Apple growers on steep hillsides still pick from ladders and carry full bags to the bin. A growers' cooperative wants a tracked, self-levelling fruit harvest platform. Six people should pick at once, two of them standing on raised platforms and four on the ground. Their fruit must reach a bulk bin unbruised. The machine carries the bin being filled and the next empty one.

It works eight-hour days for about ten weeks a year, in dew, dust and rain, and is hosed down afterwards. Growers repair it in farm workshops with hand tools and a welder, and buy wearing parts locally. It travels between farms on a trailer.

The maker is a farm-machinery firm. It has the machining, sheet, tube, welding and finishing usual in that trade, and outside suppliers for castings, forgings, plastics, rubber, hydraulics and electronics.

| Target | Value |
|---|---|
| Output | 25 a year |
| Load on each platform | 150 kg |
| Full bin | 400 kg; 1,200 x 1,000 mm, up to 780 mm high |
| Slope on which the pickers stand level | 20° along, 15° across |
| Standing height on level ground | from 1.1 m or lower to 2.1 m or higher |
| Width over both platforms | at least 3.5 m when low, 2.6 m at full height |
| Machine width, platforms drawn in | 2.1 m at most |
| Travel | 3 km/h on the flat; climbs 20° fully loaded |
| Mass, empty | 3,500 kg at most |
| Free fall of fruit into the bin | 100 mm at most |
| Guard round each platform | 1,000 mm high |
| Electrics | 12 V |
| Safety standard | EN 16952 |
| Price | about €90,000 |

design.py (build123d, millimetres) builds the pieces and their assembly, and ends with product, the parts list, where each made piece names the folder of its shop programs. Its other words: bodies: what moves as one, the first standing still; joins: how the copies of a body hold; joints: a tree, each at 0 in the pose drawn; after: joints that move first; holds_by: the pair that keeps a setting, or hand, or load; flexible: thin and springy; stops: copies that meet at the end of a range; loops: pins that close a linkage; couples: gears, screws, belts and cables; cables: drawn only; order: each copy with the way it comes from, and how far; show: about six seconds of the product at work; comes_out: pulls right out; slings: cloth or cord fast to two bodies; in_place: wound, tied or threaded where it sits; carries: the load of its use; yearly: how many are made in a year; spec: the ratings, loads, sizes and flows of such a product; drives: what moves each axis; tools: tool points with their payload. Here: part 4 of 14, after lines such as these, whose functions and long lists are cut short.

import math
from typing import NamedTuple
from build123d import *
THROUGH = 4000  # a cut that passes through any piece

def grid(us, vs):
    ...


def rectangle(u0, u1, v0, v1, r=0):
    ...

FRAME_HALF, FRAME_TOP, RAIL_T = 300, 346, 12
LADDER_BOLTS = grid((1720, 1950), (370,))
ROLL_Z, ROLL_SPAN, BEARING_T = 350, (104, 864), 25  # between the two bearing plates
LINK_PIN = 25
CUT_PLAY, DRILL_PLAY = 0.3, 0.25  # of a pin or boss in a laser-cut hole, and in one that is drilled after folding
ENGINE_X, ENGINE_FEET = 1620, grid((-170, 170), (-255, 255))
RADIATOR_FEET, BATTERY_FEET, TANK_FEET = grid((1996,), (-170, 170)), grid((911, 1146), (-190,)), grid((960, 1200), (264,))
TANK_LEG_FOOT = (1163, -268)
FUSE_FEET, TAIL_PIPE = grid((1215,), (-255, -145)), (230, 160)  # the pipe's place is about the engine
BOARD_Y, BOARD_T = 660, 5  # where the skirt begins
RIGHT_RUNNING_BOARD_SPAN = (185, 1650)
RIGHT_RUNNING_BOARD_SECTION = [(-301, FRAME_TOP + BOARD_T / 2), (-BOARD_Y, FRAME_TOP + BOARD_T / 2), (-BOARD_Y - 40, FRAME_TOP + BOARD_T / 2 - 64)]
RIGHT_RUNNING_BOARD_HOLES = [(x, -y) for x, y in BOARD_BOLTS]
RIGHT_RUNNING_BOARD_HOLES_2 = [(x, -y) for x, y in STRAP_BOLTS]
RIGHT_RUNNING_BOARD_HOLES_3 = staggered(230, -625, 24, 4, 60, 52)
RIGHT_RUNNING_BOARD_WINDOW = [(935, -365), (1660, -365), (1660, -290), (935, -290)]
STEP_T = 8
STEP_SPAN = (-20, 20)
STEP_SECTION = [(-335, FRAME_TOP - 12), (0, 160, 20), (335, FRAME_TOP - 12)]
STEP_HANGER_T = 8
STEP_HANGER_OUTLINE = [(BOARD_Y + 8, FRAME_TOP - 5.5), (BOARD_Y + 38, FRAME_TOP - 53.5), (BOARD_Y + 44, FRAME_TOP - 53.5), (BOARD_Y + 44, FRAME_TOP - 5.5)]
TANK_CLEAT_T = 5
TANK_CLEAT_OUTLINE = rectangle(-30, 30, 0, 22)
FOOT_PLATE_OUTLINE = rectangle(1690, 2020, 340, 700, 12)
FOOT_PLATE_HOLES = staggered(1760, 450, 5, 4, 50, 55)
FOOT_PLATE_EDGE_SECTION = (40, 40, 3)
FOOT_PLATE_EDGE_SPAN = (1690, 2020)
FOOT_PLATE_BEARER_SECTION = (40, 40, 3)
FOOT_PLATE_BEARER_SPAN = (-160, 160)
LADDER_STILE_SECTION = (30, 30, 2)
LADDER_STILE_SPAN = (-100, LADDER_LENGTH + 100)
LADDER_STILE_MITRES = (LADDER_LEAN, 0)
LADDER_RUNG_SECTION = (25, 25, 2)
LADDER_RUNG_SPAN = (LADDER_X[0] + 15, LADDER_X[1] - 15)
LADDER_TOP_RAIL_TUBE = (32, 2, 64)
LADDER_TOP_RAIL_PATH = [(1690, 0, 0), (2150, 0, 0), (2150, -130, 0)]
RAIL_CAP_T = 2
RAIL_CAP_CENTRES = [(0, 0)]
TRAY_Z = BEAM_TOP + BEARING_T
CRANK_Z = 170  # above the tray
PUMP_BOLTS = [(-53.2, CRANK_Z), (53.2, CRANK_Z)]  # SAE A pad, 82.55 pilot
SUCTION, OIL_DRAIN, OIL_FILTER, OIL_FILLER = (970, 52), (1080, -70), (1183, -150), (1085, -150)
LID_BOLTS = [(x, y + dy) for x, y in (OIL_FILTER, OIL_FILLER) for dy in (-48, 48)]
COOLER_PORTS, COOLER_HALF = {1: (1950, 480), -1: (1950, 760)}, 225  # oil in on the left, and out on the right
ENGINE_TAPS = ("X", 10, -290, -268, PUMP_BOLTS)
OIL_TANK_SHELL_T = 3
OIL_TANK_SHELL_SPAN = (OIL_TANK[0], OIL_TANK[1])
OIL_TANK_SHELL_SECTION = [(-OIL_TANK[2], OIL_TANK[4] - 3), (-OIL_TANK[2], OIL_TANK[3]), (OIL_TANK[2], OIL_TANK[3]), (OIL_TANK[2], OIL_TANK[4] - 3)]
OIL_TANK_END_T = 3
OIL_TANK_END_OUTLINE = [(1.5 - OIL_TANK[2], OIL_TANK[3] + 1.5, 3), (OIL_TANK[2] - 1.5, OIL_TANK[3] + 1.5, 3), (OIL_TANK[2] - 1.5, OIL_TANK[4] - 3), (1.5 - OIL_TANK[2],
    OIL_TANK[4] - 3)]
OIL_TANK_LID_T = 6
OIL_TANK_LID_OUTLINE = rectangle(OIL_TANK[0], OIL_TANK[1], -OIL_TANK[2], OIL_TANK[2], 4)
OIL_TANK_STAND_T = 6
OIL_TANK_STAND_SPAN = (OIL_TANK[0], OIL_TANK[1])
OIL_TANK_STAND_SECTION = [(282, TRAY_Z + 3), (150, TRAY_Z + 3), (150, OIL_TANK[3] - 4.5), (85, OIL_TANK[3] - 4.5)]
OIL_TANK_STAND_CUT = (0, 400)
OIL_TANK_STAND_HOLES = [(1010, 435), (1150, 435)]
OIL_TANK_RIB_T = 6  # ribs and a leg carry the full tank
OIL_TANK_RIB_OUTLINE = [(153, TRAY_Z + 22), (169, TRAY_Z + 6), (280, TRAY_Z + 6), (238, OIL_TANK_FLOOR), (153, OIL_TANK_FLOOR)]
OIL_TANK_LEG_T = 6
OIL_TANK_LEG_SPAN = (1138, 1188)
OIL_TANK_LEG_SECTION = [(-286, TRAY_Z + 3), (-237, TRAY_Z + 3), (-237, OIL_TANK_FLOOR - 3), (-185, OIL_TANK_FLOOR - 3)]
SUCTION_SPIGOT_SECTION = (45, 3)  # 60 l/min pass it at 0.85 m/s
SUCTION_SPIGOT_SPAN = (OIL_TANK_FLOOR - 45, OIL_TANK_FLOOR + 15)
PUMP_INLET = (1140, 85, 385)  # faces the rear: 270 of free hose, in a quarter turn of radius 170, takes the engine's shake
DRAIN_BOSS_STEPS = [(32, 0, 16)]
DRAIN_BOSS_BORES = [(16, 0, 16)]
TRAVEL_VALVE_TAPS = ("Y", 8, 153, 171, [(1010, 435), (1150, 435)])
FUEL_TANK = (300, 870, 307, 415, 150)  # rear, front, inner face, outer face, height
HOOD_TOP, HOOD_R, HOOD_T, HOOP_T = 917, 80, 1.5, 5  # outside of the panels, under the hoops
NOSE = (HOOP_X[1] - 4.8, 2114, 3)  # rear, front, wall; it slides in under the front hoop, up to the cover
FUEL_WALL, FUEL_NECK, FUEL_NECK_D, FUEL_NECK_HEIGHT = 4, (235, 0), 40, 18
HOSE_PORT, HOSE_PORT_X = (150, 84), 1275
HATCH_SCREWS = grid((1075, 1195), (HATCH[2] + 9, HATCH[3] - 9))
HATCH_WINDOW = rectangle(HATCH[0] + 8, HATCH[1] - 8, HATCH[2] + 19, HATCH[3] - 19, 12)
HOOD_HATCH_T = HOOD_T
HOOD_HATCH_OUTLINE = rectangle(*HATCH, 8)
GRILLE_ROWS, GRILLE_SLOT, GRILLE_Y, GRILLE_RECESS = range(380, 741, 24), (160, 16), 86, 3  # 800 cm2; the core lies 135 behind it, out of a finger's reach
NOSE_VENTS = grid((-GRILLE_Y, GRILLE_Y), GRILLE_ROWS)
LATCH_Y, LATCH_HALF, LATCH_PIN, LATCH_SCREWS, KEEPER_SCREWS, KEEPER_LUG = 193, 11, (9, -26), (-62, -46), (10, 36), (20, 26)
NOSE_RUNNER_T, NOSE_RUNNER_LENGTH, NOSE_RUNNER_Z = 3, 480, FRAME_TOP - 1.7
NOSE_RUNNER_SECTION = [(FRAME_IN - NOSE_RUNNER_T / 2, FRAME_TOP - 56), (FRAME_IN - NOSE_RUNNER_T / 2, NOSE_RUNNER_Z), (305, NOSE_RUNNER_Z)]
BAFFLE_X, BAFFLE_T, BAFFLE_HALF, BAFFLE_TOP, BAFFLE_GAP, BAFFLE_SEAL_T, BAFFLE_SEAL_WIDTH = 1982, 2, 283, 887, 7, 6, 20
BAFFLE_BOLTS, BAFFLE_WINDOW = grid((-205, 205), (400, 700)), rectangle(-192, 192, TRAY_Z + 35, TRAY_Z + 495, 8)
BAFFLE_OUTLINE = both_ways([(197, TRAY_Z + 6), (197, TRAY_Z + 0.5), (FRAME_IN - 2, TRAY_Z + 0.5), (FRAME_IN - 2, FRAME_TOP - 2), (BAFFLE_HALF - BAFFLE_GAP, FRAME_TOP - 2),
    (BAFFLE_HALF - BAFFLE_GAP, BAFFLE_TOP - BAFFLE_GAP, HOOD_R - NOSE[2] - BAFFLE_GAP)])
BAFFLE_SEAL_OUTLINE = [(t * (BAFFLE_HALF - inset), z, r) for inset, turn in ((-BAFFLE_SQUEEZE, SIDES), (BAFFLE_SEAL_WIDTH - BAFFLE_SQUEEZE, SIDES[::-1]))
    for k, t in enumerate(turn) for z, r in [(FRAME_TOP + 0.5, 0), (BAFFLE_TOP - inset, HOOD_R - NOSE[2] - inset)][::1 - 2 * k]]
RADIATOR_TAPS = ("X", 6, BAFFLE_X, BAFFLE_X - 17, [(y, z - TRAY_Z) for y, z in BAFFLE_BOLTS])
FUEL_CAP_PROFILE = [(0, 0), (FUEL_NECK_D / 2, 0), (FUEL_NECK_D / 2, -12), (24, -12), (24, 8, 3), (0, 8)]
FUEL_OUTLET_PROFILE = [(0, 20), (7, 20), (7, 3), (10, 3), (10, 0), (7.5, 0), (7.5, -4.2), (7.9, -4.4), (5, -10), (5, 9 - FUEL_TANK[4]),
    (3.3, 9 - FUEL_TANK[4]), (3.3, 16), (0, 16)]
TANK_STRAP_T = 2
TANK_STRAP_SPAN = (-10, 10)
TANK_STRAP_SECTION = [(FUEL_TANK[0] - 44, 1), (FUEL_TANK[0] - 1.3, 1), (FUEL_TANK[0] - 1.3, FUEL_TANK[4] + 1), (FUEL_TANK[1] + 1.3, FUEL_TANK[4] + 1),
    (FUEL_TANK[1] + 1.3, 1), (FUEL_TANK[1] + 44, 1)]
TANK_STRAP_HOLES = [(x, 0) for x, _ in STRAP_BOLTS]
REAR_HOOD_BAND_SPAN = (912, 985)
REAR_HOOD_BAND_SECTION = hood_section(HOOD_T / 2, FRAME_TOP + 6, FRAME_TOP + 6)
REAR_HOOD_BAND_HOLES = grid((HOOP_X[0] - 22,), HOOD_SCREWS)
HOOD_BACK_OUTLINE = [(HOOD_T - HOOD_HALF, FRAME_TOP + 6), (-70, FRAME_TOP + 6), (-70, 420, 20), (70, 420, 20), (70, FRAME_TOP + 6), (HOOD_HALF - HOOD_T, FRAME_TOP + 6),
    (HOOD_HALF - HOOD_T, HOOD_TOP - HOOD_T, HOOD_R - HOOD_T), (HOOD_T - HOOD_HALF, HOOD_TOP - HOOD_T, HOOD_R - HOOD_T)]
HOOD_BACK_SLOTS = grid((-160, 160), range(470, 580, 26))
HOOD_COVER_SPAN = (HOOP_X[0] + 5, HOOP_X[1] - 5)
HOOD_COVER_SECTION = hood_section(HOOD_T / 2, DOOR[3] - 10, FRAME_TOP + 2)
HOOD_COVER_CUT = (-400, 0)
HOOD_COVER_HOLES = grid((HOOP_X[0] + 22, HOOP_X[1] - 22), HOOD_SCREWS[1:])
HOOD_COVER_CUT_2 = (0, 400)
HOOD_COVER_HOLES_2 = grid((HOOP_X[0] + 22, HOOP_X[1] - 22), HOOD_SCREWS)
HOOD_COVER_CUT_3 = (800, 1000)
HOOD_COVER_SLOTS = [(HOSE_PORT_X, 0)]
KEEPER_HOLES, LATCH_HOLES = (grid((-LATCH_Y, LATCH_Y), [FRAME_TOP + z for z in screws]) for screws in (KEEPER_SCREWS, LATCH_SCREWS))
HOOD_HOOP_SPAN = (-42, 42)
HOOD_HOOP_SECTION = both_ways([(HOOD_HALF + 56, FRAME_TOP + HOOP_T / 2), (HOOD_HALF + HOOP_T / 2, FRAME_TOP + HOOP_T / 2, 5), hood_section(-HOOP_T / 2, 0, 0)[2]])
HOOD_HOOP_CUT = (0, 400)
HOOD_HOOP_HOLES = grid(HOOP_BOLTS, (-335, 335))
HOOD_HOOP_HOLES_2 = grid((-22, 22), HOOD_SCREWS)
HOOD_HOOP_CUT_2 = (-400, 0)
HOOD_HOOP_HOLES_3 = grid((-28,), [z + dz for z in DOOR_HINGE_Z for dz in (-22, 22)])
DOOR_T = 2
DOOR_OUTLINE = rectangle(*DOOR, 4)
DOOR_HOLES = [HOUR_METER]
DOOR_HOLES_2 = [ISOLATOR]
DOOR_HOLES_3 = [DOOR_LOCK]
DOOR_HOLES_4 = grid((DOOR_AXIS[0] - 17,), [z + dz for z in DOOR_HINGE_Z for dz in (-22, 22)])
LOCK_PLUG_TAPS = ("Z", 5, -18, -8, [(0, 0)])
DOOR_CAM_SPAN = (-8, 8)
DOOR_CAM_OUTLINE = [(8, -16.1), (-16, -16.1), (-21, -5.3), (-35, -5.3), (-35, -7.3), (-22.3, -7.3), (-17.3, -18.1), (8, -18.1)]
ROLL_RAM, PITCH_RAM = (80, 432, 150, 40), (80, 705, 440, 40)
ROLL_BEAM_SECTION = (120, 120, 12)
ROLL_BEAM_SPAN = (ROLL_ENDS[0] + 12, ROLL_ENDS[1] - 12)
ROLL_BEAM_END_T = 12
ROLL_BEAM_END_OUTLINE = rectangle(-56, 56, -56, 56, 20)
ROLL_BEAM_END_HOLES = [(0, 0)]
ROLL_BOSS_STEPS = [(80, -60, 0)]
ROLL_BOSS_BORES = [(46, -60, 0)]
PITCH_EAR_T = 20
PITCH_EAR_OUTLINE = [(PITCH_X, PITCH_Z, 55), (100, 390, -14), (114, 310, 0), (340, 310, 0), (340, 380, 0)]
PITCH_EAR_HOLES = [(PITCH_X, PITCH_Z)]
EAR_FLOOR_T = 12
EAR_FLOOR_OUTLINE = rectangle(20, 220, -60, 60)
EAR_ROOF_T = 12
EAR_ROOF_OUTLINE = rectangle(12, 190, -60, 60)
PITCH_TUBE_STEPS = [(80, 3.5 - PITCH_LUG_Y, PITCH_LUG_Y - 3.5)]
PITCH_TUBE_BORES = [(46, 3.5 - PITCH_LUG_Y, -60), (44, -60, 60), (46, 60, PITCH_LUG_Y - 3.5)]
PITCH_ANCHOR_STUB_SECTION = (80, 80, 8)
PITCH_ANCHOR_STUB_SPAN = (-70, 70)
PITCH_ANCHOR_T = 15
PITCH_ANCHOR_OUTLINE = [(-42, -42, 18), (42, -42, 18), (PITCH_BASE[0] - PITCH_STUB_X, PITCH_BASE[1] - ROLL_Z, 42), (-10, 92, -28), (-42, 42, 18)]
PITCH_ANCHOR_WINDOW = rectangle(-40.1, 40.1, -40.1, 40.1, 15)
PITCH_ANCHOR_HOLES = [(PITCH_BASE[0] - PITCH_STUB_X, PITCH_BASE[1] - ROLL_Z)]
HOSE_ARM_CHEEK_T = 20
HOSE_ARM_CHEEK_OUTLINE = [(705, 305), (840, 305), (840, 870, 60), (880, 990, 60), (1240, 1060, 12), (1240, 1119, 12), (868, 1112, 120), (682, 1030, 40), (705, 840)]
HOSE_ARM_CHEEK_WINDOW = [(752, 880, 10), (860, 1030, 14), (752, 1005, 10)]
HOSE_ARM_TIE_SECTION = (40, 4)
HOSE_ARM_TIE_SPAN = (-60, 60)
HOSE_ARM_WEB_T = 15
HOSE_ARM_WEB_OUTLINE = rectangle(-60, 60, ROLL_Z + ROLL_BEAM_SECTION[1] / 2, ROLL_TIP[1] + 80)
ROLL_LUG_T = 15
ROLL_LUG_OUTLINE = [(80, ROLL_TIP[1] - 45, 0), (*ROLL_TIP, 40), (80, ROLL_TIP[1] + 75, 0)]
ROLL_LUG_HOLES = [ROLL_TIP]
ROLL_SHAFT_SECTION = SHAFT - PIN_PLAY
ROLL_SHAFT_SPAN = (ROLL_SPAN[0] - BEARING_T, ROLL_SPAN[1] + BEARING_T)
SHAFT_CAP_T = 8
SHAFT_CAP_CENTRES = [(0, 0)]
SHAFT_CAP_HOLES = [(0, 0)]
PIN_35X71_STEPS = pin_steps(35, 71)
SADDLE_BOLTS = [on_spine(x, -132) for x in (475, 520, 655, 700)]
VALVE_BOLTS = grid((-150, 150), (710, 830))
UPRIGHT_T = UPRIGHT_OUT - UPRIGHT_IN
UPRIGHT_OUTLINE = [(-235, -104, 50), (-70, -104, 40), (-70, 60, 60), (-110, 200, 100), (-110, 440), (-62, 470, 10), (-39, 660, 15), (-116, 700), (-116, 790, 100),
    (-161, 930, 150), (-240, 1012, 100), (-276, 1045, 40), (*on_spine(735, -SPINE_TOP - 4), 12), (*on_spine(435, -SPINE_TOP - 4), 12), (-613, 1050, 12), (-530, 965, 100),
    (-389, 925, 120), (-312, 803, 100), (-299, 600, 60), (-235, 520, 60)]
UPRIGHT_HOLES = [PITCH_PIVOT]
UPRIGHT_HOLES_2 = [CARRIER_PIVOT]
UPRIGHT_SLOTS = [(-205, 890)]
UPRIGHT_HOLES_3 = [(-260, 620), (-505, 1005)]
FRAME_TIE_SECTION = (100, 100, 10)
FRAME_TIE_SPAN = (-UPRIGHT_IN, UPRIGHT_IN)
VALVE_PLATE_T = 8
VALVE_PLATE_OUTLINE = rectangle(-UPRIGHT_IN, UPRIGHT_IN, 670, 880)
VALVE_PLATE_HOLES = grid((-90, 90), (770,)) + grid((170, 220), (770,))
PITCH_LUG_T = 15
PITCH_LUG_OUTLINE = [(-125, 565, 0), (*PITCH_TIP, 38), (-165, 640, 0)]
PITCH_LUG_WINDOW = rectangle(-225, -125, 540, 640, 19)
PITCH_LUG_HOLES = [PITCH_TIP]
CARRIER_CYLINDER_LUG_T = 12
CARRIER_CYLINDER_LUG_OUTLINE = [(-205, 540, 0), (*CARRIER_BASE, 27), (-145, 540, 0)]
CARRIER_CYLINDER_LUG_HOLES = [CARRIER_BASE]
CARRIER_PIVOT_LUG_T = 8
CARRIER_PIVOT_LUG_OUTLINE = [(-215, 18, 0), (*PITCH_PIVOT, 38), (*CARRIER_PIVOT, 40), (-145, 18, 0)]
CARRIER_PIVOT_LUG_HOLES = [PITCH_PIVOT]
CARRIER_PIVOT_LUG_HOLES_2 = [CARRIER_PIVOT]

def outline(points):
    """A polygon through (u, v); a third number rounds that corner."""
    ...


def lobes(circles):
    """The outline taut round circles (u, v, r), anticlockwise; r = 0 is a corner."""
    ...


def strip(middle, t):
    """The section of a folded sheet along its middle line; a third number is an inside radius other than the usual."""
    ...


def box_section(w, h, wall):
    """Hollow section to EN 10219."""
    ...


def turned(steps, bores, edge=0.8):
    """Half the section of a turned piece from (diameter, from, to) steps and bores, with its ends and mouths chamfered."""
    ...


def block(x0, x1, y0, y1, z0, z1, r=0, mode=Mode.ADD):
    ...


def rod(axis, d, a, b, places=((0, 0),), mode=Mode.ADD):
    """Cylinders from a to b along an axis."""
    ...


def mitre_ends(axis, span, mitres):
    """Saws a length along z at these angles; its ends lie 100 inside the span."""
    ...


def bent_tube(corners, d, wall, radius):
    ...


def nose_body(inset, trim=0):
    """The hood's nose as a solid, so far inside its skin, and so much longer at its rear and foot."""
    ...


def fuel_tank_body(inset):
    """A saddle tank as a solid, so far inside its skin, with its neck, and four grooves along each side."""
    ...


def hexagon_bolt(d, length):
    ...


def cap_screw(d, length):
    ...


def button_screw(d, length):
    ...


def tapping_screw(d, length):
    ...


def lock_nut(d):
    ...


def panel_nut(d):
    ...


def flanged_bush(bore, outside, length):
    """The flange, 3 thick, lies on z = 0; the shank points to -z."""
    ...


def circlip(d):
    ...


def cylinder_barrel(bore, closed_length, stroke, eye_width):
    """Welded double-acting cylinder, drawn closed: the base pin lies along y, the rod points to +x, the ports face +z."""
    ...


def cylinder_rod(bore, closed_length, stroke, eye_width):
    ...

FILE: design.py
def make_right_running_board():
    """Punched anti-slip plate over the track, with a sloping skirt."""
    with BuildPart() as part:
        with BuildSketch(Plane.YZ.offset(RIGHT_RUNNING_BOARD_SPAN[0])):
            add(strip(RIGHT_RUNNING_BOARD_SECTION, BOARD_T))
        extrude(amount=RIGHT_RUNNING_BOARD_SPAN[1] - RIGHT_RUNNING_BOARD_SPAN[0])
        with BuildSketch(Plane.XY):
            with Locations(*RIGHT_RUNNING_BOARD_HOLES):
                Circle(11 / 2)
            with Locations(*RIGHT_RUNNING_BOARD_HOLES_2):
                Circle(9 / 2)
            with Locations(*RIGHT_RUNNING_BOARD_HOLES_3):
                Circle(12 / 2)
            add(outline(RIGHT_RUNNING_BOARD_WINDOW))  # round the hood's hoops
        extrude(amount=THROUGH, both=True, mode=Mode.SUBTRACT)
    return part.part


def make_left_running_board():
    return mirror(make_right_running_board(), Plane.XZ)


def make_step():
    """V-shaped stirrup under the running board."""
    with BuildPart() as part:
        with BuildSketch(Plane.XZ.offset(-STEP_SPAN[1])):
            add(strip(STEP_SECTION, STEP_T))
        extrude(amount=STEP_SPAN[1] - STEP_SPAN[0])
    return part.part


def make_step_hanger():
    with BuildPart() as part:
        with BuildSketch(Plane.YZ):
            add(outline(STEP_HANGER_OUTLINE))
        extrude(amount=STEP_HANGER_T / 2, both=True)
    return part.part


def make_tank_cleat():
    """Locates a fuel tank."""
    with BuildPart() as part:
        with BuildSketch(Plane.XZ):
            add(outline(TANK_CLEAT_OUTLINE))
        extrude(amount=TANK_CLEAT_T / 2, both=True)
    return part.part


def make_bolt_m10x20():
    return hexagon_bolt(10, 20)


def make_foot_plate():
    """Bottom step of a ladder."""
    with BuildPart() as part:
        with BuildSketch(Plane.XY):
            add(outline(FOOT_PLATE_OUTLINE))
            with Locations(*LADDER_BOLTS):
                Circle(10 / 2, mode=Mode.SUBTRACT)
            with Locations(*FOOT_PLATE_HOLES):
                Circle(12 / 2, mode=Mode.SUBTRACT)
        extrude(amount=RAIL_T / 2, both=True)
    return part.part


def make_foot_plate_edge():
    with BuildPart() as part:
        with BuildSketch(Plane.YZ.offset(FOOT_PLATE_EDGE_SPAN[0])):
            add(box_section(*FOOT_PLATE_EDGE_SECTION))
        extrude(amount=FOOT_PLATE_EDGE_SPAN[1] - FOOT_PLATE_EDGE_SPAN[0])
    return part.part


def make_foot_plate_bearer():
    with BuildPart() as part:
        with BuildSketch(Plane.ZX.offset(FOOT_PLATE_BEARER_SPAN[0])):
            add(box_section(*FOOT_PLATE_BEARER_SECTION))
        extrude(amount=FOOT_PLATE_BEARER_SPAN[1] - FOOT_PLATE_BEARER_SPAN[0])
    return part.part


def make_ladder_stile():
    with BuildPart() as part:
        with BuildSketch(Plane.XY.offset(LADDER_STILE_SPAN[0])):
            add(box_section(*LADDER_STILE_SECTION))
        extrude(amount=LADDER_STILE_SPAN[1] - LADDER_STILE_SPAN[0])
        mitre_ends("Z", LADDER_STILE_SPAN, LADDER_STILE_MITRES)
    return part.part


def make_ladder_rung():
    with BuildPart() as part:
        with BuildSketch(Plane.YZ.offset(LADDER_RUNG_SPAN[0])):
            add(box_section(*LADDER_RUNG_SECTION))
        extrude(amount=LADDER_RUNG_SPAN[1] - LADDER_RUNG_SPAN[0])
    return part.part


def make_ladder_top_rail():
    """Hand rail and top step."""
    with BuildPart() as part:
        bent_tube(LADDER_TOP_RAIL_PATH, *LADDER_TOP_RAIL_TUBE)
    return part.part


def make_rail_cap():
    """Closes an end of the top rail."""
    with BuildPart() as part:
        with BuildSketch(Plane.XY):
            with Locations(*RAIL_CAP_CENTRES):
                Circle(31 / 2)
        extrude(amount=RAIL_CAP_T / 2, both=True)
    return part.part

def make_engine():
    with BuildPart() as part:
        block(-130, 170, -95, 95, 12, 110, 12)  # sump
        block(-160, 200, -120, 120, 100, 380, 14)  # block
        block(-150, 190, -100, 100, 370, 470, 10)  # head
        block(-135, 175, -65, 65, 460, 530, 22)  # rocker cover
        rod("X", 300, -250, -160, [(0, CRANK_Z)])  # flywheel housing
        rod("X", 170, -290, -250, [(0, CRANK_Z)])
        rod("X", 125, 60, 215, [(-170, 390)])  # alternator
        rod("X", 90, -160, 20, [(-160, 210)])  # starter
        rod("X", 140, -210, 100, [(160, 470)])  # silencer
        bent_tube([(90, TAIL_PIPE[1], 470), (*TAIL_PIPE, 470), (*TAIL_PIPE, -65)], 38, 1.5, 60)
        rod("Z", 60, 60, 150, [(-60, -145)])  # fuel filter
        rod("X", 130, -240, 20, [(-150, 490)])  # air filter
        rod("Y", 76, 115, 205, [(60, 220)])  # oil filter
        rod("X", 110, 200, 235, [(0, CRANK_Z), (0, 330)])  # pulleys
        rod("X", 40, 235, 270, [(0, 330)])
        for k in range(6):
            add(Pos(275, 0, 330) * Rot(60 * k, 0, 0) * Rot(0, 0, 25) * Solid.make_box(12, 60, 160, Plane((-6, -30, 0))))  # fan
        for x, y in ENGINE_FEET:
            block(x - 30, x + 30, min(y * 0.2, y * 0.88), max(y * 0.2, y * 0.88), 100, 120)
            rod("Z", 60, 8, 110, [(x, y * 0.75)])
            block(x - 35, x + 35, min(y * 0.6, y * 1.08), max(y * 0.6, y * 1.08), 0, 10)
        rod("Z", 13, 0, 10, ENGINE_FEET, mode=Mode.SUBTRACT)
        rod("X", 82.6, -290, -280, [(0, CRANK_Z)], mode=Mode.SUBTRACT)
        rod(*ENGINE_TAPS, mode=Mode.SUBTRACT)
    return part.part


def make_pump_stack():
    with BuildPart() as part:
        rod("X", 82.55, -290, -284, [(0, CRANK_Z)])
        block(-302, -290, -68, 68, CRANK_Z - 45, CRANK_Z + 45)
        for k in range(4):
            block(-374 - 68 * k, -302 - 68 * k, -40, 40, CRANK_Z - 52, CRANK_Z + 52, 8)
            rod("Y", 26, -43, 43, [(-338 - 68 * k, CRANK_Z)])
        x, y, z = PUMP_INLET[0] - ENGINE_X, PUMP_INLET[1], PUMP_INLET[2] - TRAY_Z
        block(x + 40, x + 92, 30, y + 28, z - 28, CRANK_Z + 15, 6)  # elbow of the common inlet
        rod("X", SUCTION_SPIGOT_SECTION[0], x, x + 46, [(y, z)])
        rod("X", 11, -302, -290, PUMP_BOLTS, mode=Mode.SUBTRACT)
    return part.part


def make_cap_screw_m10x30():
    return cap_screw(10, 30)


def make_radiator():
    with BuildPart() as part:
        block(1935, 1975, -205, 205, 30, 520)
        block(1925, 1980, -210, 210, 500, 545, 10)
        block(1925, 1965, -210, 210, 0, 50)
        block(1960, 2010, -195, 195, 0, 5)
        rod("Z", 40, 545, 560, [(1952, 0)])
        block(1965, BAFFLE_X, -215, 215, 5, 530)  # frame for the bulkhead
        block(1970, BAFFLE_X, -190, 190, 35, 495, mode=Mode.SUBTRACT)
        for z in range(36, 470, 24):
            block(1970, 1975, -190, 190, z + 8, z + 24)
        rod(*RADIATOR_TAPS, mode=Mode.SUBTRACT)
        for s, (x, z) in COOLER_PORTS.items():
            rod("Y", 26, s * 200, s * COOLER_HALF, [(x, z - TRAY_Z)])
        rod("Z", 9, 0, 5, RADIATOR_FEET, mode=Mode.SUBTRACT)
    return part.part


def make_radiator_baffle():
    """Parts the engine bay from the room behind the grille."""
    with BuildPart() as part:
        with BuildSketch(Plane.YZ):
            add(outline(BAFFLE_OUTLINE))
            add(outline(BAFFLE_WINDOW), mode=Mode.SUBTRACT)
            with Locations(*BAFFLE_BOLTS):
                Circle(6.6 / 2, mode=Mode.SUBTRACT)
        extrude(amount=BAFFLE_T / 2, both=True)
    return part.part


def make_baffle_seal():
    """Closes the gap between the baffle and the hood's nose."""
    with BuildPart() as part:
        with BuildSketch(Plane.YZ):
            add(outline(BAFFLE_SEAL_OUTLINE))
        extrude(amount=BAFFLE_SEAL_T / 2, both=True)
    return part.part


def make_battery():
    with BuildPart() as part:
        block(925, 1132, -280, -105, 0, 172, 5)
        block(899, 1158, -230, -150, 0, 5)
        block(925, 1132, -280, -155, 160, 190, 5)
        rod("Z", 18, 172, 190, [(965, -130), (1085, -130)])
        rod("Z", 9, 0, 5, BATTERY_FEET, mode=Mode.SUBTRACT)
    return part.part


def make_main_fuse():
    with BuildPart() as part:
        block(1200, 1230, -267, -133, 0, 5)
        block(1200, 1230, -240, -160, 0, 30, 3)
        rod("Z", 9, 0, 5, FUSE_FEET, mode=Mode.SUBTRACT)
    return part.part


def make_bolt_m8x16():
    return hexagon_bolt(8, 16)


def make_oil_tank_shell():
    """Floor and sides of the 36 litre oil tank."""
    with BuildPart() as part:
        with BuildSketch(Plane.YZ.offset(OIL_TANK_SHELL_SPAN[0])):
            add(strip(OIL_TANK_SHELL_SECTION, OIL_TANK_SHELL_T))
        extrude(amount=OIL_TANK_SHELL_SPAN[1] - OIL_TANK_SHELL_SPAN[0])
        with BuildSketch(Plane.XY):
            with Locations(SUCTION):
                Circle((SUCTION_SPIGOT_SECTION[0] + CUT_PLAY) / 2)
            with Locations(OIL_DRAIN):
                Circle(20 / 2)
        extrude(amount=THROUGH, both=True, mode=Mode.SUBTRACT)
    return part.part


def make_oil_tank_end():
    with BuildPart() as part:
        with BuildSketch(Plane.YZ):
            add(outline(OIL_TANK_END_OUTLINE))
        extrude(amount=OIL_TANK_END_T / 2, both=True)
    return part.part


def make_oil_tank_lid():
    with BuildPart() as part:
        with BuildSketch(Plane.XY):
            add(outline(OIL_TANK_LID_OUTLINE))
            with Locations(OIL_FILTER):
                Circle(72 / 2, mode=Mode.SUBTRACT)
            with Locations(OIL_FILLER):
                Circle(46 / 2, mode=Mode.SUBTRACT)
            with Locations(*LID_BOLTS):
                Circle(6 / 2, mode=Mode.SUBTRACT)
        extrude(amount=OIL_TANK_LID_T / 2, both=True)
    return part.part


def make_oil_tank_stand():
    with BuildPart() as part:
        with BuildSketch(Plane.YZ.offset(OIL_TANK_STAND_SPAN[0])):
            add(strip(OIL_TANK_STAND_SECTION, OIL_TANK_STAND_T))
        extrude(amount=OIL_TANK_STAND_SPAN[1] - OIL_TANK_STAND_SPAN[0])
        with BuildSketch(Plane.XY.offset(OIL_TANK_STAND_CUT[0])):
            with Locations(*TANK_FEET):
                Circle(9 / 2)
        extrude(amount=OIL_TANK_STAND_CUT[1] - OIL_TANK_STAND_CUT[0], mode=Mode.SUBTRACT)
        with BuildSketch(Plane.XZ):
            with Locations(*OIL_TANK_STAND_HOLES):
                Circle(9 / 2)
        extrude(amount=THROUGH, both=True, mode=Mode.SUBTRACT)
    return part.part


def make_oil_tank_rib():
    """Keeps the stand from swaying."""
    with BuildPart() as part:
        with BuildSketch(Plane.YZ):
            add(outline(OIL_TANK_RIB_OUTLINE))
        extrude(amount=OIL_TANK_RIB_T / 2, both=True)
    return part.part


def make_oil_tank_leg():
    """Carries the tank's right side, between battery and fuse."""
    with BuildPart() as part:
        with BuildSketch(Plane.YZ.offset(OIL_TANK_LEG_SPAN[0])):
            add(strip(OIL_TANK_LEG_SECTION, OIL_TANK_LEG_T))
        extrude(amount=OIL_TANK_LEG_SPAN[1] - OIL_TANK_LEG_SPAN[0])
        rod("Z", 9, TRAY_Z, TRAY_Z + OIL_TANK_LEG_T, [TANK_LEG_FOOT], Mode.SUBTRACT)
    return part.part


def make_suction_spigot():
    """Takes the suction hose; it ends above the sludge on the floor."""
    with BuildPart() as part:
        with BuildSketch(Plane.XY.offset(SUCTION_SPIGOT_SPAN[0])):
            Circle(SUCTION_SPIGOT_SECTION[0] / 2)
            Circle(SUCTION_SPIGOT_SECTION[0] / 2 - SUCTION_SPIGOT_SECTION[1], mode=Mode.SUBTRACT)
        extrude(amount=SUCTION_SPIGOT_SPAN[1] - SUCTION_SPIGOT_SPAN[0])
    return part.part


def make_drain_boss():
    with BuildPart() as part:
        with BuildSketch(Plane.XZ):
            add(turned(DRAIN_BOSS_STEPS, DRAIN_BOSS_BORES))
        revolve(axis=Axis.Z)
    return part.part


def make_drain_plug():
    return hexagon_bolt(16, 14)


def make_return_filter():
    """Its inlet faces +x; the element comes out upward, through the hatch."""
    with BuildPart() as part:
        rod("Z", 70, -150, 0)
        block(-35, 35, -60, 60, 0, 8)
        rod("Z", 66, 8, 34)
        rod("X", 22, 0, 44, [(0, 21)])
        rod("Z", 6.6, 0, 8, [(0, -48), (0, 48)], Mode.SUBTRACT)
    return part.part


def make_oil_filler():
    with BuildPart() as part:
        rod("Z", 44, -120, 0)  # strainer
        rod("Z", 5, -200, -120)  # dipstick
        block(-28, 28, -60, 60, 0, 8)
        rod("Z", 44, 8, 16)
        rod("Z", 62, 16, 36)
        rod("Z", 6.6, 0, 8, [(0, -48), (0, 48)], Mode.SUBTRACT)
    return part.part


def make_bolt_m6x16():
    return hexagon_bolt(6, 16)


def make_travel_valve():
    with BuildPart() as part:
        block(990, 1170, 153, 215, 380, 490, 4)
        rod("Z", 36, 490, 560, grid((1040, 1120), (186,)))
        rod("Z", 36, 320, 380, grid((1040, 1120), (186,)))
        block(990, 1170, 153, 160, 380, 490)
        rod(*TRAVEL_VALVE_TAPS, mode=Mode.SUBTRACT)
    return part.part


def make_fuel_tank():
    """Ribbed saddle tank of 8 litres with a screw neck, M40 x 3; it is tapped from above, at its middle."""
    with BuildPart() as part:
        add(fuel_tank_body(0))
        add(fuel_tank_body(FUEL_WALL), mode=Mode.SUBTRACT)
        rod("Z", 25, FUEL_TANK[4], FUEL_TANK[4] + FUEL_NECK_HEIGHT, [FUEL_NECK], Mode.SUBTRACT)
        rod("Z", 14, FUEL_TANK[4] - 10, FUEL_TANK[4], mode=Mode.SUBTRACT)
    return part.part


def make_fuel_cap():
    with BuildPart() as part:
        with BuildSketch(Plane.XZ):
            add(outline(FUEL_CAP_PROFILE))
        revolve(axis=Axis.Z)
    return part.part


def make_fuel_outlet():
    """Its bush is squeezed by 12%. The tube ends at the middle of the floor, so on 24 degrees it draws down to a quarter of the tank."""
    with BuildPart() as part:
        with BuildSketch(Plane.XZ):
            add(outline(FUEL_OUTLET_PROFILE))
        revolve(axis=Axis.Z)
        rod("X", 8, 0, 24, [(0, 12)])
        block(-3, 3, -14, 14, 20, 26)  # tap
        rod("X", 5, 0, 24, [(0, 12)], Mode.SUBTRACT)
        rod("Z", 6.6, -10, 16, mode=Mode.SUBTRACT)
    return part.part


def make_tank_strap():
    with BuildPart() as part:
        with BuildSketch(Plane.XZ.offset(-TANK_STRAP_SPAN[1])):
            add(strip(TANK_STRAP_SECTION, TANK_STRAP_T))
        extrude(amount=TANK_STRAP_SPAN[1] - TANK_STRAP_SPAN[0])
        with BuildSketch(Plane.XY):
            with Locations(*TANK_STRAP_HOLES):
                Circle(9 / 2)
        extrude(amount=THROUGH, both=True, mode=Mode.SUBTRACT)
    return part.part


def make_rear_hood_band():
    """Rolled rear end of the hood."""
    with BuildPart() as part:
        with BuildSketch(Plane.YZ.offset(REAR_HOOD_BAND_SPAN[0])):
            add(strip(REAR_HOOD_BAND_SECTION, HOOD_T))
        extrude(amount=REAR_HOOD_BAND_SPAN[1] - REAR_HOOD_BAND_SPAN[0])
        with BuildSketch(Plane.XZ):
            with Locations(*REAR_HOOD_BAND_HOLES):
                Circle(3.8 / 2)
        extrude(amount=THROUGH, both=True, mode=Mode.SUBTRACT)
    return part.part


def make_hood_back():
    """Closes the hood toward the rear."""
    with BuildPart() as part:
        with BuildSketch(Plane.YZ):
            add(outline(HOOD_BACK_OUTLINE))
            with Locations(*HOOD_BACK_SLOTS):
                SlotOverall(160, 14, mode=Mode.SUBTRACT)
        extrude(amount=HOOD_T / 2, both=True)
    return part.part


def make_hood_cover():
    """Middle of the hood; on the right it ends behind the door's top edge, as its stop."""
    with BuildPart() as part:
        with BuildSketch(Plane.YZ.offset(HOOD_COVER_SPAN[0])):
            add(strip(HOOD_COVER_SECTION, HOOD_T))
        extrude(amount=HOOD_COVER_SPAN[1] - HOOD_COVER_SPAN[0])
        with BuildSketch(Plane.XZ.offset(-HOOD_COVER_CUT[1])):
            with Locations(*HOOD_COVER_HOLES):
                Circle(3.8 / 2)
        extrude(amount=HOOD_COVER_CUT[1] - HOOD_COVER_CUT[0], mode=Mode.SUBTRACT)
        with BuildSketch(Plane.XZ.offset(-HOOD_COVER_CUT_2[1])):
            with Locations(*HOOD_COVER_HOLES_2):
                Circle(3.8 / 2)
        extrude(amount=HOOD_COVER_CUT_2[1] - HOOD_COVER_CUT_2[0], mode=Mode.SUBTRACT)
        with BuildSketch(Plane.XY.offset(HOOD_COVER_CUT_3[0])):
            with Locations(*HOOD_COVER_SLOTS):  # hoses to the hose arm
                SlotOverall(*HOSE_PORT)
            add(outline(HATCH_WINDOW))
            with Locations(*HATCH_SCREWS):
                Circle(3.8 / 2)
        extrude(amount=HOOD_COVER_CUT_3[1] - HOOD_COVER_CUT_3[0], mode=Mode.SUBTRACT)
    return part.part


def make_hood_hatch():
    """With it off, the oil is checked and topped up, and its filter changed."""
    with BuildPart() as part:
        with BuildSketch(Plane.XY):
            add(outline(HOOD_HATCH_OUTLINE))
            with Locations(*HATCH_SCREWS):
                Circle(5.5 / 2, mode=Mode.SUBTRACT)
        extrude(amount=HOOD_HATCH_T / 2, both=True)
    return part.part


def make_hose_grommet():
    with BuildPart() as part:
        for wider, z0, z1 in ((12, 0, 3), (0, -HOOD_T, 0), (6, -HOOD_T - 3, -HOOD_T)):
            with BuildSketch(Plane.XY.offset(z0)):
                SlotOverall(HOSE_PORT[0] + wider, HOSE_PORT[1] + wider)
                SlotOverall(HOSE_PORT[0] - 6, HOSE_PORT[1] - 6, mode=Mode.SUBTRACT)
            extrude(amount=z1 - z0)
    return part.part


def make_hood_nose():
    """Formed nose with a sloping top, round corners and a slatted grille."""
    with BuildPart() as part:
        add(nose_body(0))
        add(nose_body(NOSE[2], 10), mode=Mode.SUBTRACT)
        with BuildSketch(Plane.YZ.offset(NOSE[1])):
            with Locations(*NOSE_VENTS):
                SlotOverall(*GRILLE_SLOT)
        extrude(amount=-20, mode=Mode.SUBTRACT)
        rod("X", 5.5, NOSE[1] - 20, NOSE[1], KEEPER_HOLES, Mode.SUBTRACT)
    return part.part


def make_nose_runner():
    """The foot of the hood's nose slides on it."""
    with BuildPart() as part:
        with BuildSketch(Plane.YZ):
            add(strip(NOSE_RUNNER_SECTION, NOSE_RUNNER_T))
        extrude(amount=NOSE_RUNNER_LENGTH / 2, both=True)
    return part.part


def make_latch_base():
    with BuildPart() as part:
        block(0, 3, -LATCH_HALF, LATCH_HALF, LATCH_SCREWS[0] - 8, LATCH_PIN[1] + 6)
        block(0, LATCH_PIN[0] + 4, -LATCH_HALF, LATCH_HALF, LATCH_PIN[1] - 4, LATCH_PIN[1] + 4)
        block(3, LATCH_PIN[0] + 4, -7, 7, LATCH_PIN[1] - 4, LATCH_PIN[1] + 4, mode=Mode.SUBTRACT)
        rod("Y", 4, -LATCH_HALF, LATCH_HALF, [LATCH_PIN])
        rod("X", 5.3, 0, 3, grid((0,), LATCH_SCREWS), Mode.SUBTRACT)
    return part.part


def make_latch_lever():
    with BuildPart() as part:
        with BuildSketch(Plane.YZ.offset(LATCH_PIN[0] - 1)):
            add(outline([(t * y, z, r) for t in (1, -1) for y, z, r in [(6.9, LATCH_PIN[1], 0), (6.9, LATCH_PIN[1] + 9, 0), (LATCH_HALF, LATCH_PIN[1] + 14, 0),
                (LATCH_HALF, KEEPER_SCREWS[1] + 14, LATCH_HALF - 1)][::t]]))
            add(outline(rectangle(-4.5, 4.5, KEEPER_LUG[0] - 0.5, KEEPER_LUG[1] + 0.5)), mode=Mode.SUBTRACT)
        extrude(amount=2)
        rod("Y", 7, -6.9, 6.9, [LATCH_PIN])
        rod("Y", 4.05, -6.9, 6.9, [LATCH_PIN], Mode.SUBTRACT)
    return part.part


def make_latch_keeper():
    with BuildPart() as part:
        block(0, 2, -8, 8, KEEPER_SCREWS[0] - 7, KEEPER_SCREWS[1] + 7)
        block(0, LATCH_PIN[0] - 1, -8, 8, KEEPER_LUG[0] - 3, KEEPER_LUG[1] + 3)
        block(0, LATCH_PIN[0] + 3, -4, 4, *KEEPER_LUG)
        rod("X", 5.3, 0, 2, grid((0,), KEEPER_SCREWS), Mode.SUBTRACT)
    return part.part


def make_hood_hoop():
    """Holds the hood's panels."""
    with BuildPart() as part:
        with BuildSketch(Plane.YZ.offset(HOOD_HOOP_SPAN[0])):
            add(strip(HOOD_HOOP_SECTION, HOOP_T))
        extrude(amount=HOOD_HOOP_SPAN[1] - HOOD_HOOP_SPAN[0])
        with BuildSketch(Plane.XY.offset(HOOD_HOOP_CUT[0])):
            with Locations(*HOOD_HOOP_HOLES):
                Circle(9 / 2)
        extrude(amount=HOOD_HOOP_CUT[1] - HOOD_HOOP_CUT[0], mode=Mode.SUBTRACT)
        with BuildSketch(Plane.XZ):
            with Locations(*HOOD_HOOP_HOLES_2):
                Circle(5.3 / 2)
        extrude(amount=THROUGH, both=True, mode=Mode.SUBTRACT)
        with BuildSketch(Plane.XZ.offset(-HOOD_HOOP_CUT_2[1])):
            with Locations(*HOOD_HOOP_HOLES_3):
                Circle(5 / 2)
        extrude(amount=HOOD_HOOP_CUT_2[1] - HOOD_HOOP_CUT_2[0], mode=Mode.SUBTRACT)
    return part.part


def make_nut_m5():
    return lock_nut(5)


def make_tapping_screw_4_8x13():
    return tapping_screw(4.8, 13)


def make_door():
    """Service door with the hour meter and the battery isolator."""
    with BuildPart() as part:
        with BuildSketch(Plane.XZ):
            add(outline(DOOR_OUTLINE))
            with Locations(*DOOR_HOLES):
                Circle(52.5 / 2, mode=Mode.SUBTRACT)
            with Locations(*DOOR_HOLES_2):
                Circle(22.5 / 2, mode=Mode.SUBTRACT)
            with Locations(*DOOR_HOLES_3):
                Circle(19.5 / 2, mode=Mode.SUBTRACT)
            with Locations(*DOOR_HOLES_4):
                Circle(4 / 2, mode=Mode.SUBTRACT)
        extrude(amount=DOOR_T / 2, both=True)
    return part.part


def make_hour_meter():
    with BuildPart() as part:
        rod("Z", 52, -45, 0)
        rod("Z", 84, 0, 8)
        block(-24, 24, -14, 14, 6, 8, mode=Mode.SUBTRACT)
    return part.part


def make_panel_nut_m52x1_5():
    return panel_nut(52)


def make_battery_isolator():
    with BuildPart() as part:
        rod("Z", 22, -40, 16)
        rod("Z", 36, 0, 6)
        block(-5, 5, -22, 22, 16, 40, 3)
    return part.part


def make_panel_nut_m22x1_5():
    return panel_nut(22)


def make_door_catch():
    with BuildPart() as part:
        rod("Z", 19, -16, 0)
        rod("Z", 23, 0, 2.5)
        rod("Z", 13.1, -16, 2.5, mode=Mode.SUBTRACT)
        rod("Z", 15.2, 0.4, 2.5, mode=Mode.SUBTRACT)
    return part.part


def make_lock_plug():
    with BuildPart() as part:
        rod("Z", 13, -16.1, 2.5)
        rod("Z", 15, 0.5, 2.5)
        block(-3.5, 3.5, -3.5, 3.5, -18, -16)
        block(-1, 1, -4, 4, -6, 2.5, mode=Mode.SUBTRACT)
        rod(*LOCK_PLUG_TAPS, mode=Mode.SUBTRACT)
    return part.part


def make_door_cam():
    """It reaches 7 behind the hoop."""
    with BuildPart() as part:
        with BuildSketch(Plane.XZ.offset(-DOOR_CAM_SPAN[1])):
            add(outline(DOOR_CAM_OUTLINE))
        extrude(amount=DOOR_CAM_SPAN[1] - DOOR_CAM_SPAN[0])
        block(-3.55, 3.55, -3.55, 3.55, -19, -16, mode=Mode.SUBTRACT)
    return part.part


def make_button_screw_m5x8():
    return button_screw(5, 8)


def make_panel_nut_m19x1():
    return panel_nut(19)


def make_hinge_leaf():
    with BuildPart() as part:
        block(0, 28, 2, 5, -32, 32)
        rod("Z", 10, -32, 32)
        block(-6, 6, -6, 6, -12, 12, mode=Mode.SUBTRACT)
        rod("Z", 5, -12, 12)
        rod("Y", 5.3, 0, 6, [(16.5, -22), (16.5, 22)], mode=Mode.SUBTRACT)
    return part.part


def make_hinge_flap():
    with BuildPart() as part:
        block(-28, 0, 2, 5, -32, 32)
        block(-6, 6, -6, 6, 11.9, 32, mode=Mode.SUBTRACT)
        block(-6, 6, -6, 6, -32, -11.9, mode=Mode.SUBTRACT)
        rod("Z", 10, -11.9, 11.9)
        rod("Z", 5.05, -12, 12, mode=Mode.SUBTRACT)
        rod("Y", 5.3, 0, 6, [(-17, -22), (-17, 22)], mode=Mode.SUBTRACT)
    return part.part


def make_roll_beam():
    with BuildPart() as part:
        with BuildSketch(Plane.YZ.offset(ROLL_BEAM_SPAN[0])):
            add(box_section(*ROLL_BEAM_SECTION))
        extrude(amount=ROLL_BEAM_SPAN[1] - ROLL_BEAM_SPAN[0])
    return part.part


def make_roll_beam_end():
    with BuildPart() as part:
        with BuildSketch(Plane.YZ):
            add(outline(ROLL_BEAM_END_OUTLINE))
            with Locations(*ROLL_BEAM_END_HOLES):
                Circle((80 + CUT_PLAY) / 2, mode=Mode.SUBTRACT)
        extrude(amount=ROLL_BEAM_END_T / 2, both=True)
    return part.part


def make_roll_boss():
    with BuildPart() as part:
        with BuildSketch(Plane.XZ):
            add(turned(ROLL_BOSS_STEPS, ROLL_BOSS_BORES))
        revolve(axis=Axis.Z)
    return part.part


def make_pitch_ear():
    """Reaches back over the rear bearing plate, and carries the pitch tube."""
    with BuildPart() as part:
        with BuildSketch(Plane.XZ):
            add(lobes(PITCH_EAR_OUTLINE))
            with Locations(*PITCH_EAR_HOLES):
                Circle((80 + CUT_PLAY) / 2, mode=Mode.SUBTRACT)
        extrude(amount=PITCH_EAR_T / 2, both=True)
    return part.part


def make_ear_floor():
    """With the roof, it closes the pitch ears to a box that takes the roll moment."""
    with BuildPart() as part:
        with BuildSketch(Plane.XY):
            add(outline(EAR_FLOOR_OUTLINE))
        extrude(amount=EAR_FLOOR_T / 2, both=True)
    return part.part


def make_ear_roof():
    with BuildPart() as part:
        with BuildSketch(Plane.XY):
            add(outline(EAR_ROOF_OUTLINE))
        extrude(amount=EAR_ROOF_T / 2, both=True)
    return part.part


def make_pitch_tube():
    """Bearing tube of the pitch axis, with a bush seat at each end."""
    with BuildPart() as part:
        with BuildSketch(Plane.XZ):
            add(turned(PITCH_TUBE_STEPS, PITCH_TUBE_BORES))
        revolve(axis=Axis.Z)
    return part.part


def make_pitch_anchor_stub():
    with BuildPart() as part:
        with BuildSketch(Plane.ZX.offset(PITCH_ANCHOR_STUB_SPAN[0])):
            add(box_section(*PITCH_ANCHOR_STUB_SECTION))
        extrude(amount=PITCH_ANCHOR_STUB_SPAN[1] - PITCH_ANCHOR_STUB_SPAN[0])
    return part.part


def make_pitch_anchor():
    """Lug of a pitch cylinder, threaded over its stub."""
    with BuildPart() as part:
        with BuildSketch(Plane.XZ):
            add(lobes(PITCH_ANCHOR_OUTLINE))
            add(outline(PITCH_ANCHOR_WINDOW), mode=Mode.SUBTRACT)
            with Locations(*PITCH_ANCHOR_HOLES):
                Circle((35 + CUT_PLAY) / 2, mode=Mode.SUBTRACT)
        extrude(amount=PITCH_ANCHOR_T / 2, both=True)
    return part.part


def make_hose_arm_cheek():
    """Gooseneck that anchors the roll cylinder and leads the hoses over the hood."""
    with BuildPart() as part:
        with BuildSketch(Plane.XZ):
            add(outline(HOSE_ARM_CHEEK_OUTLINE))
            add(outline(HOSE_ARM_CHEEK_WINDOW), mode=Mode.SUBTRACT)
        extrude(amount=HOSE_ARM_CHEEK_T / 2, both=True)
    return part.part


def make_hose_arm_tie():
    with BuildPart() as part:
        with BuildSketch(Plane.ZX.offset(HOSE_ARM_TIE_SPAN[0])):
            Circle(HOSE_ARM_TIE_SECTION[0] / 2)
            Circle(HOSE_ARM_TIE_SECTION[0] / 2 - HOSE_ARM_TIE_SECTION[1], mode=Mode.SUBTRACT)
        extrude(amount=HOSE_ARM_TIE_SPAN[1] - HOSE_ARM_TIE_SPAN[0])
    return part.part


def make_hose_arm_web():
    """In line with a roll lug; two close the gooseneck to a box, which bears the roll cylinder's 90 kN at under 80 MPa."""
    with BuildPart() as part:
        with BuildSketch(Plane.YZ):
            add(outline(HOSE_ARM_WEB_OUTLINE))
        extrude(amount=HOSE_ARM_WEB_T / 2, both=True)
    return part.part


def make_roll_lug():
    with BuildPart() as part:
        with BuildSketch(Plane.YZ):
            add(lobes(ROLL_LUG_OUTLINE))
            with Locations(*ROLL_LUG_HOLES):
                Circle((35 + CUT_PLAY) / 2, mode=Mode.SUBTRACT)
        extrude(amount=ROLL_LUG_T / 2, both=True)
    return part.part


def make_flanged_bush_40x46x50():
    return flanged_bush(40, 46, 50)


def make_roll_shaft():
    with BuildPart() as part:
        with BuildSketch(Plane.YZ.offset(ROLL_SHAFT_SPAN[0])):
            Circle(ROLL_SHAFT_SECTION / 2)
        extrude(amount=ROLL_SHAFT_SPAN[1] - ROLL_SHAFT_SPAN[0])
        rod("X", 12, ROLL_SPAN[0] - BEARING_T, ROLL_SPAN[0] + 3, mode=Mode.SUBTRACT)
        rod("X", 12, ROLL_SPAN[1] - 3, ROLL_SPAN[1] + BEARING_T, mode=Mode.SUBTRACT)
    return part.part


def make_shaft_cap():
    """Keeps a 40 mm pin in its lugs."""
    with BuildPart() as part:
        with BuildSketch(Plane.XY):
            with Locations(*SHAFT_CAP_CENTRES):
                Circle(58 / 2)
            with Locations(*SHAFT_CAP_HOLES):
                Circle(13 / 2, mode=Mode.SUBTRACT)
        extrude(amount=SHAFT_CAP_T / 2, both=True)
    return part.part


def make_bolt_m12x25():
    return hexagon_bolt(12, 25)

def make_roll_cylinder_barrel():
    return cylinder_barrel(*ROLL_RAM)


def make_roll_cylinder_rod():
    return cylinder_rod(*ROLL_RAM)


def make_pin_35x71():
    """Headed pin with a circlip groove, 35 across, for a grip of 71."""
    with BuildPart() as part:
        with BuildSketch(Plane.XZ):
            add(turned(PIN_35X71_STEPS, []))
        revolve(axis=Axis.Z)
    return part.part


def make_circlip_35():
    return circlip(35)


def make_upright():
    """Curved plate that carries the spine; its top reaches up behind the saddle."""
    with BuildPart() as part:
        with BuildSketch(Plane.XZ):
            add(outline(UPRIGHT_OUTLINE))
            with Locations(*UPRIGHT_HOLES):  # passes the pitch shaft
                Circle(44 / 2, mode=Mode.SUBTRACT)
            with Locations(*UPRIGHT_HOLES_2):
                Circle((LINK_PIN + CUT_PLAY) / 2, mode=Mode.SUBTRACT)
            with Locations(*SADDLE_BOLTS):
                Circle(16 / 2, mode=Mode.SUBTRACT)
            with Locations(*UPRIGHT_SLOTS):
                SlotOverall(90, 20, 100, mode=Mode.SUBTRACT)
            with Locations(*UPRIGHT_HOLES_3):
                Circle(22 / 2, mode=Mode.SUBTRACT)
        extrude(amount=UPRIGHT_T / 2, both=True)
    return part.part


def make_frame_tie():
    with BuildPart() as part:
        with BuildSketch(Plane.ZX.offset(FRAME_TIE_SPAN[0])):
            add(box_section(*FRAME_TIE_SECTION))
        extrude(amount=FRAME_TIE_SPAN[1] - FRAME_TIE_SPAN[0])
    return part.part


def make_valve_plate():
    with BuildPart() as part:
        with BuildSketch(Plane.YZ):
            add(outline(VALVE_PLATE_OUTLINE))
            with Locations(*VALVE_BOLTS):
                Circle(8 / 2, mode=Mode.SUBTRACT)
            with Locations(*VALVE_PLATE_HOLES):
                Circle(6 / 2, mode=Mode.SUBTRACT)
        extrude(amount=VALVE_PLATE_T / 2, both=True)
    return part.part


def make_pitch_lug():
    with BuildPart() as part:
        with BuildSketch(Plane.XZ):
            add(lobes(PITCH_LUG_OUTLINE))
            add(outline(PITCH_LUG_WINDOW), mode=Mode.SUBTRACT)  # sits on the corner of a frame tie
            with Locations(*PITCH_LUG_HOLES):
                Circle((35 + CUT_PLAY) / 2, mode=Mode.SUBTRACT)
        extrude(amount=PITCH_LUG_T / 2, both=True)
    return part.part


def make_carrier_cylinder_lug():
    with BuildPart() as part:
        with BuildSketch(Plane.XZ):
            add(lobes(CARRIER_CYLINDER_LUG_OUTLINE))
            with Locations(*CARRIER_CYLINDER_LUG_HOLES):
                Circle((LINK_PIN + CUT_PLAY) / 2, mode=Mode.SUBTRACT)
        extrude(amount=CARRIER_CYLINDER_LUG_T / 2, both=True)
    return part.part


def make_carrier_pivot_lug():
    with BuildPart() as part:
        with BuildSketch(Plane.XZ):
            add(lobes(CARRIER_PIVOT_LUG_OUTLINE))
            with Locations(*CARRIER_PIVOT_LUG_HOLES):  # passes the pitch shaft
                Circle(44 / 2, mode=Mode.SUBTRACT)
            with Locations(*CARRIER_PIVOT_LUG_HOLES_2):
                Circle((LINK_PIN + CUT_PLAY) / 2, mode=Mode.SUBTRACT)
        extrude(amount=CARRIER_PIVOT_LUG_T / 2, both=True)
    return part.part
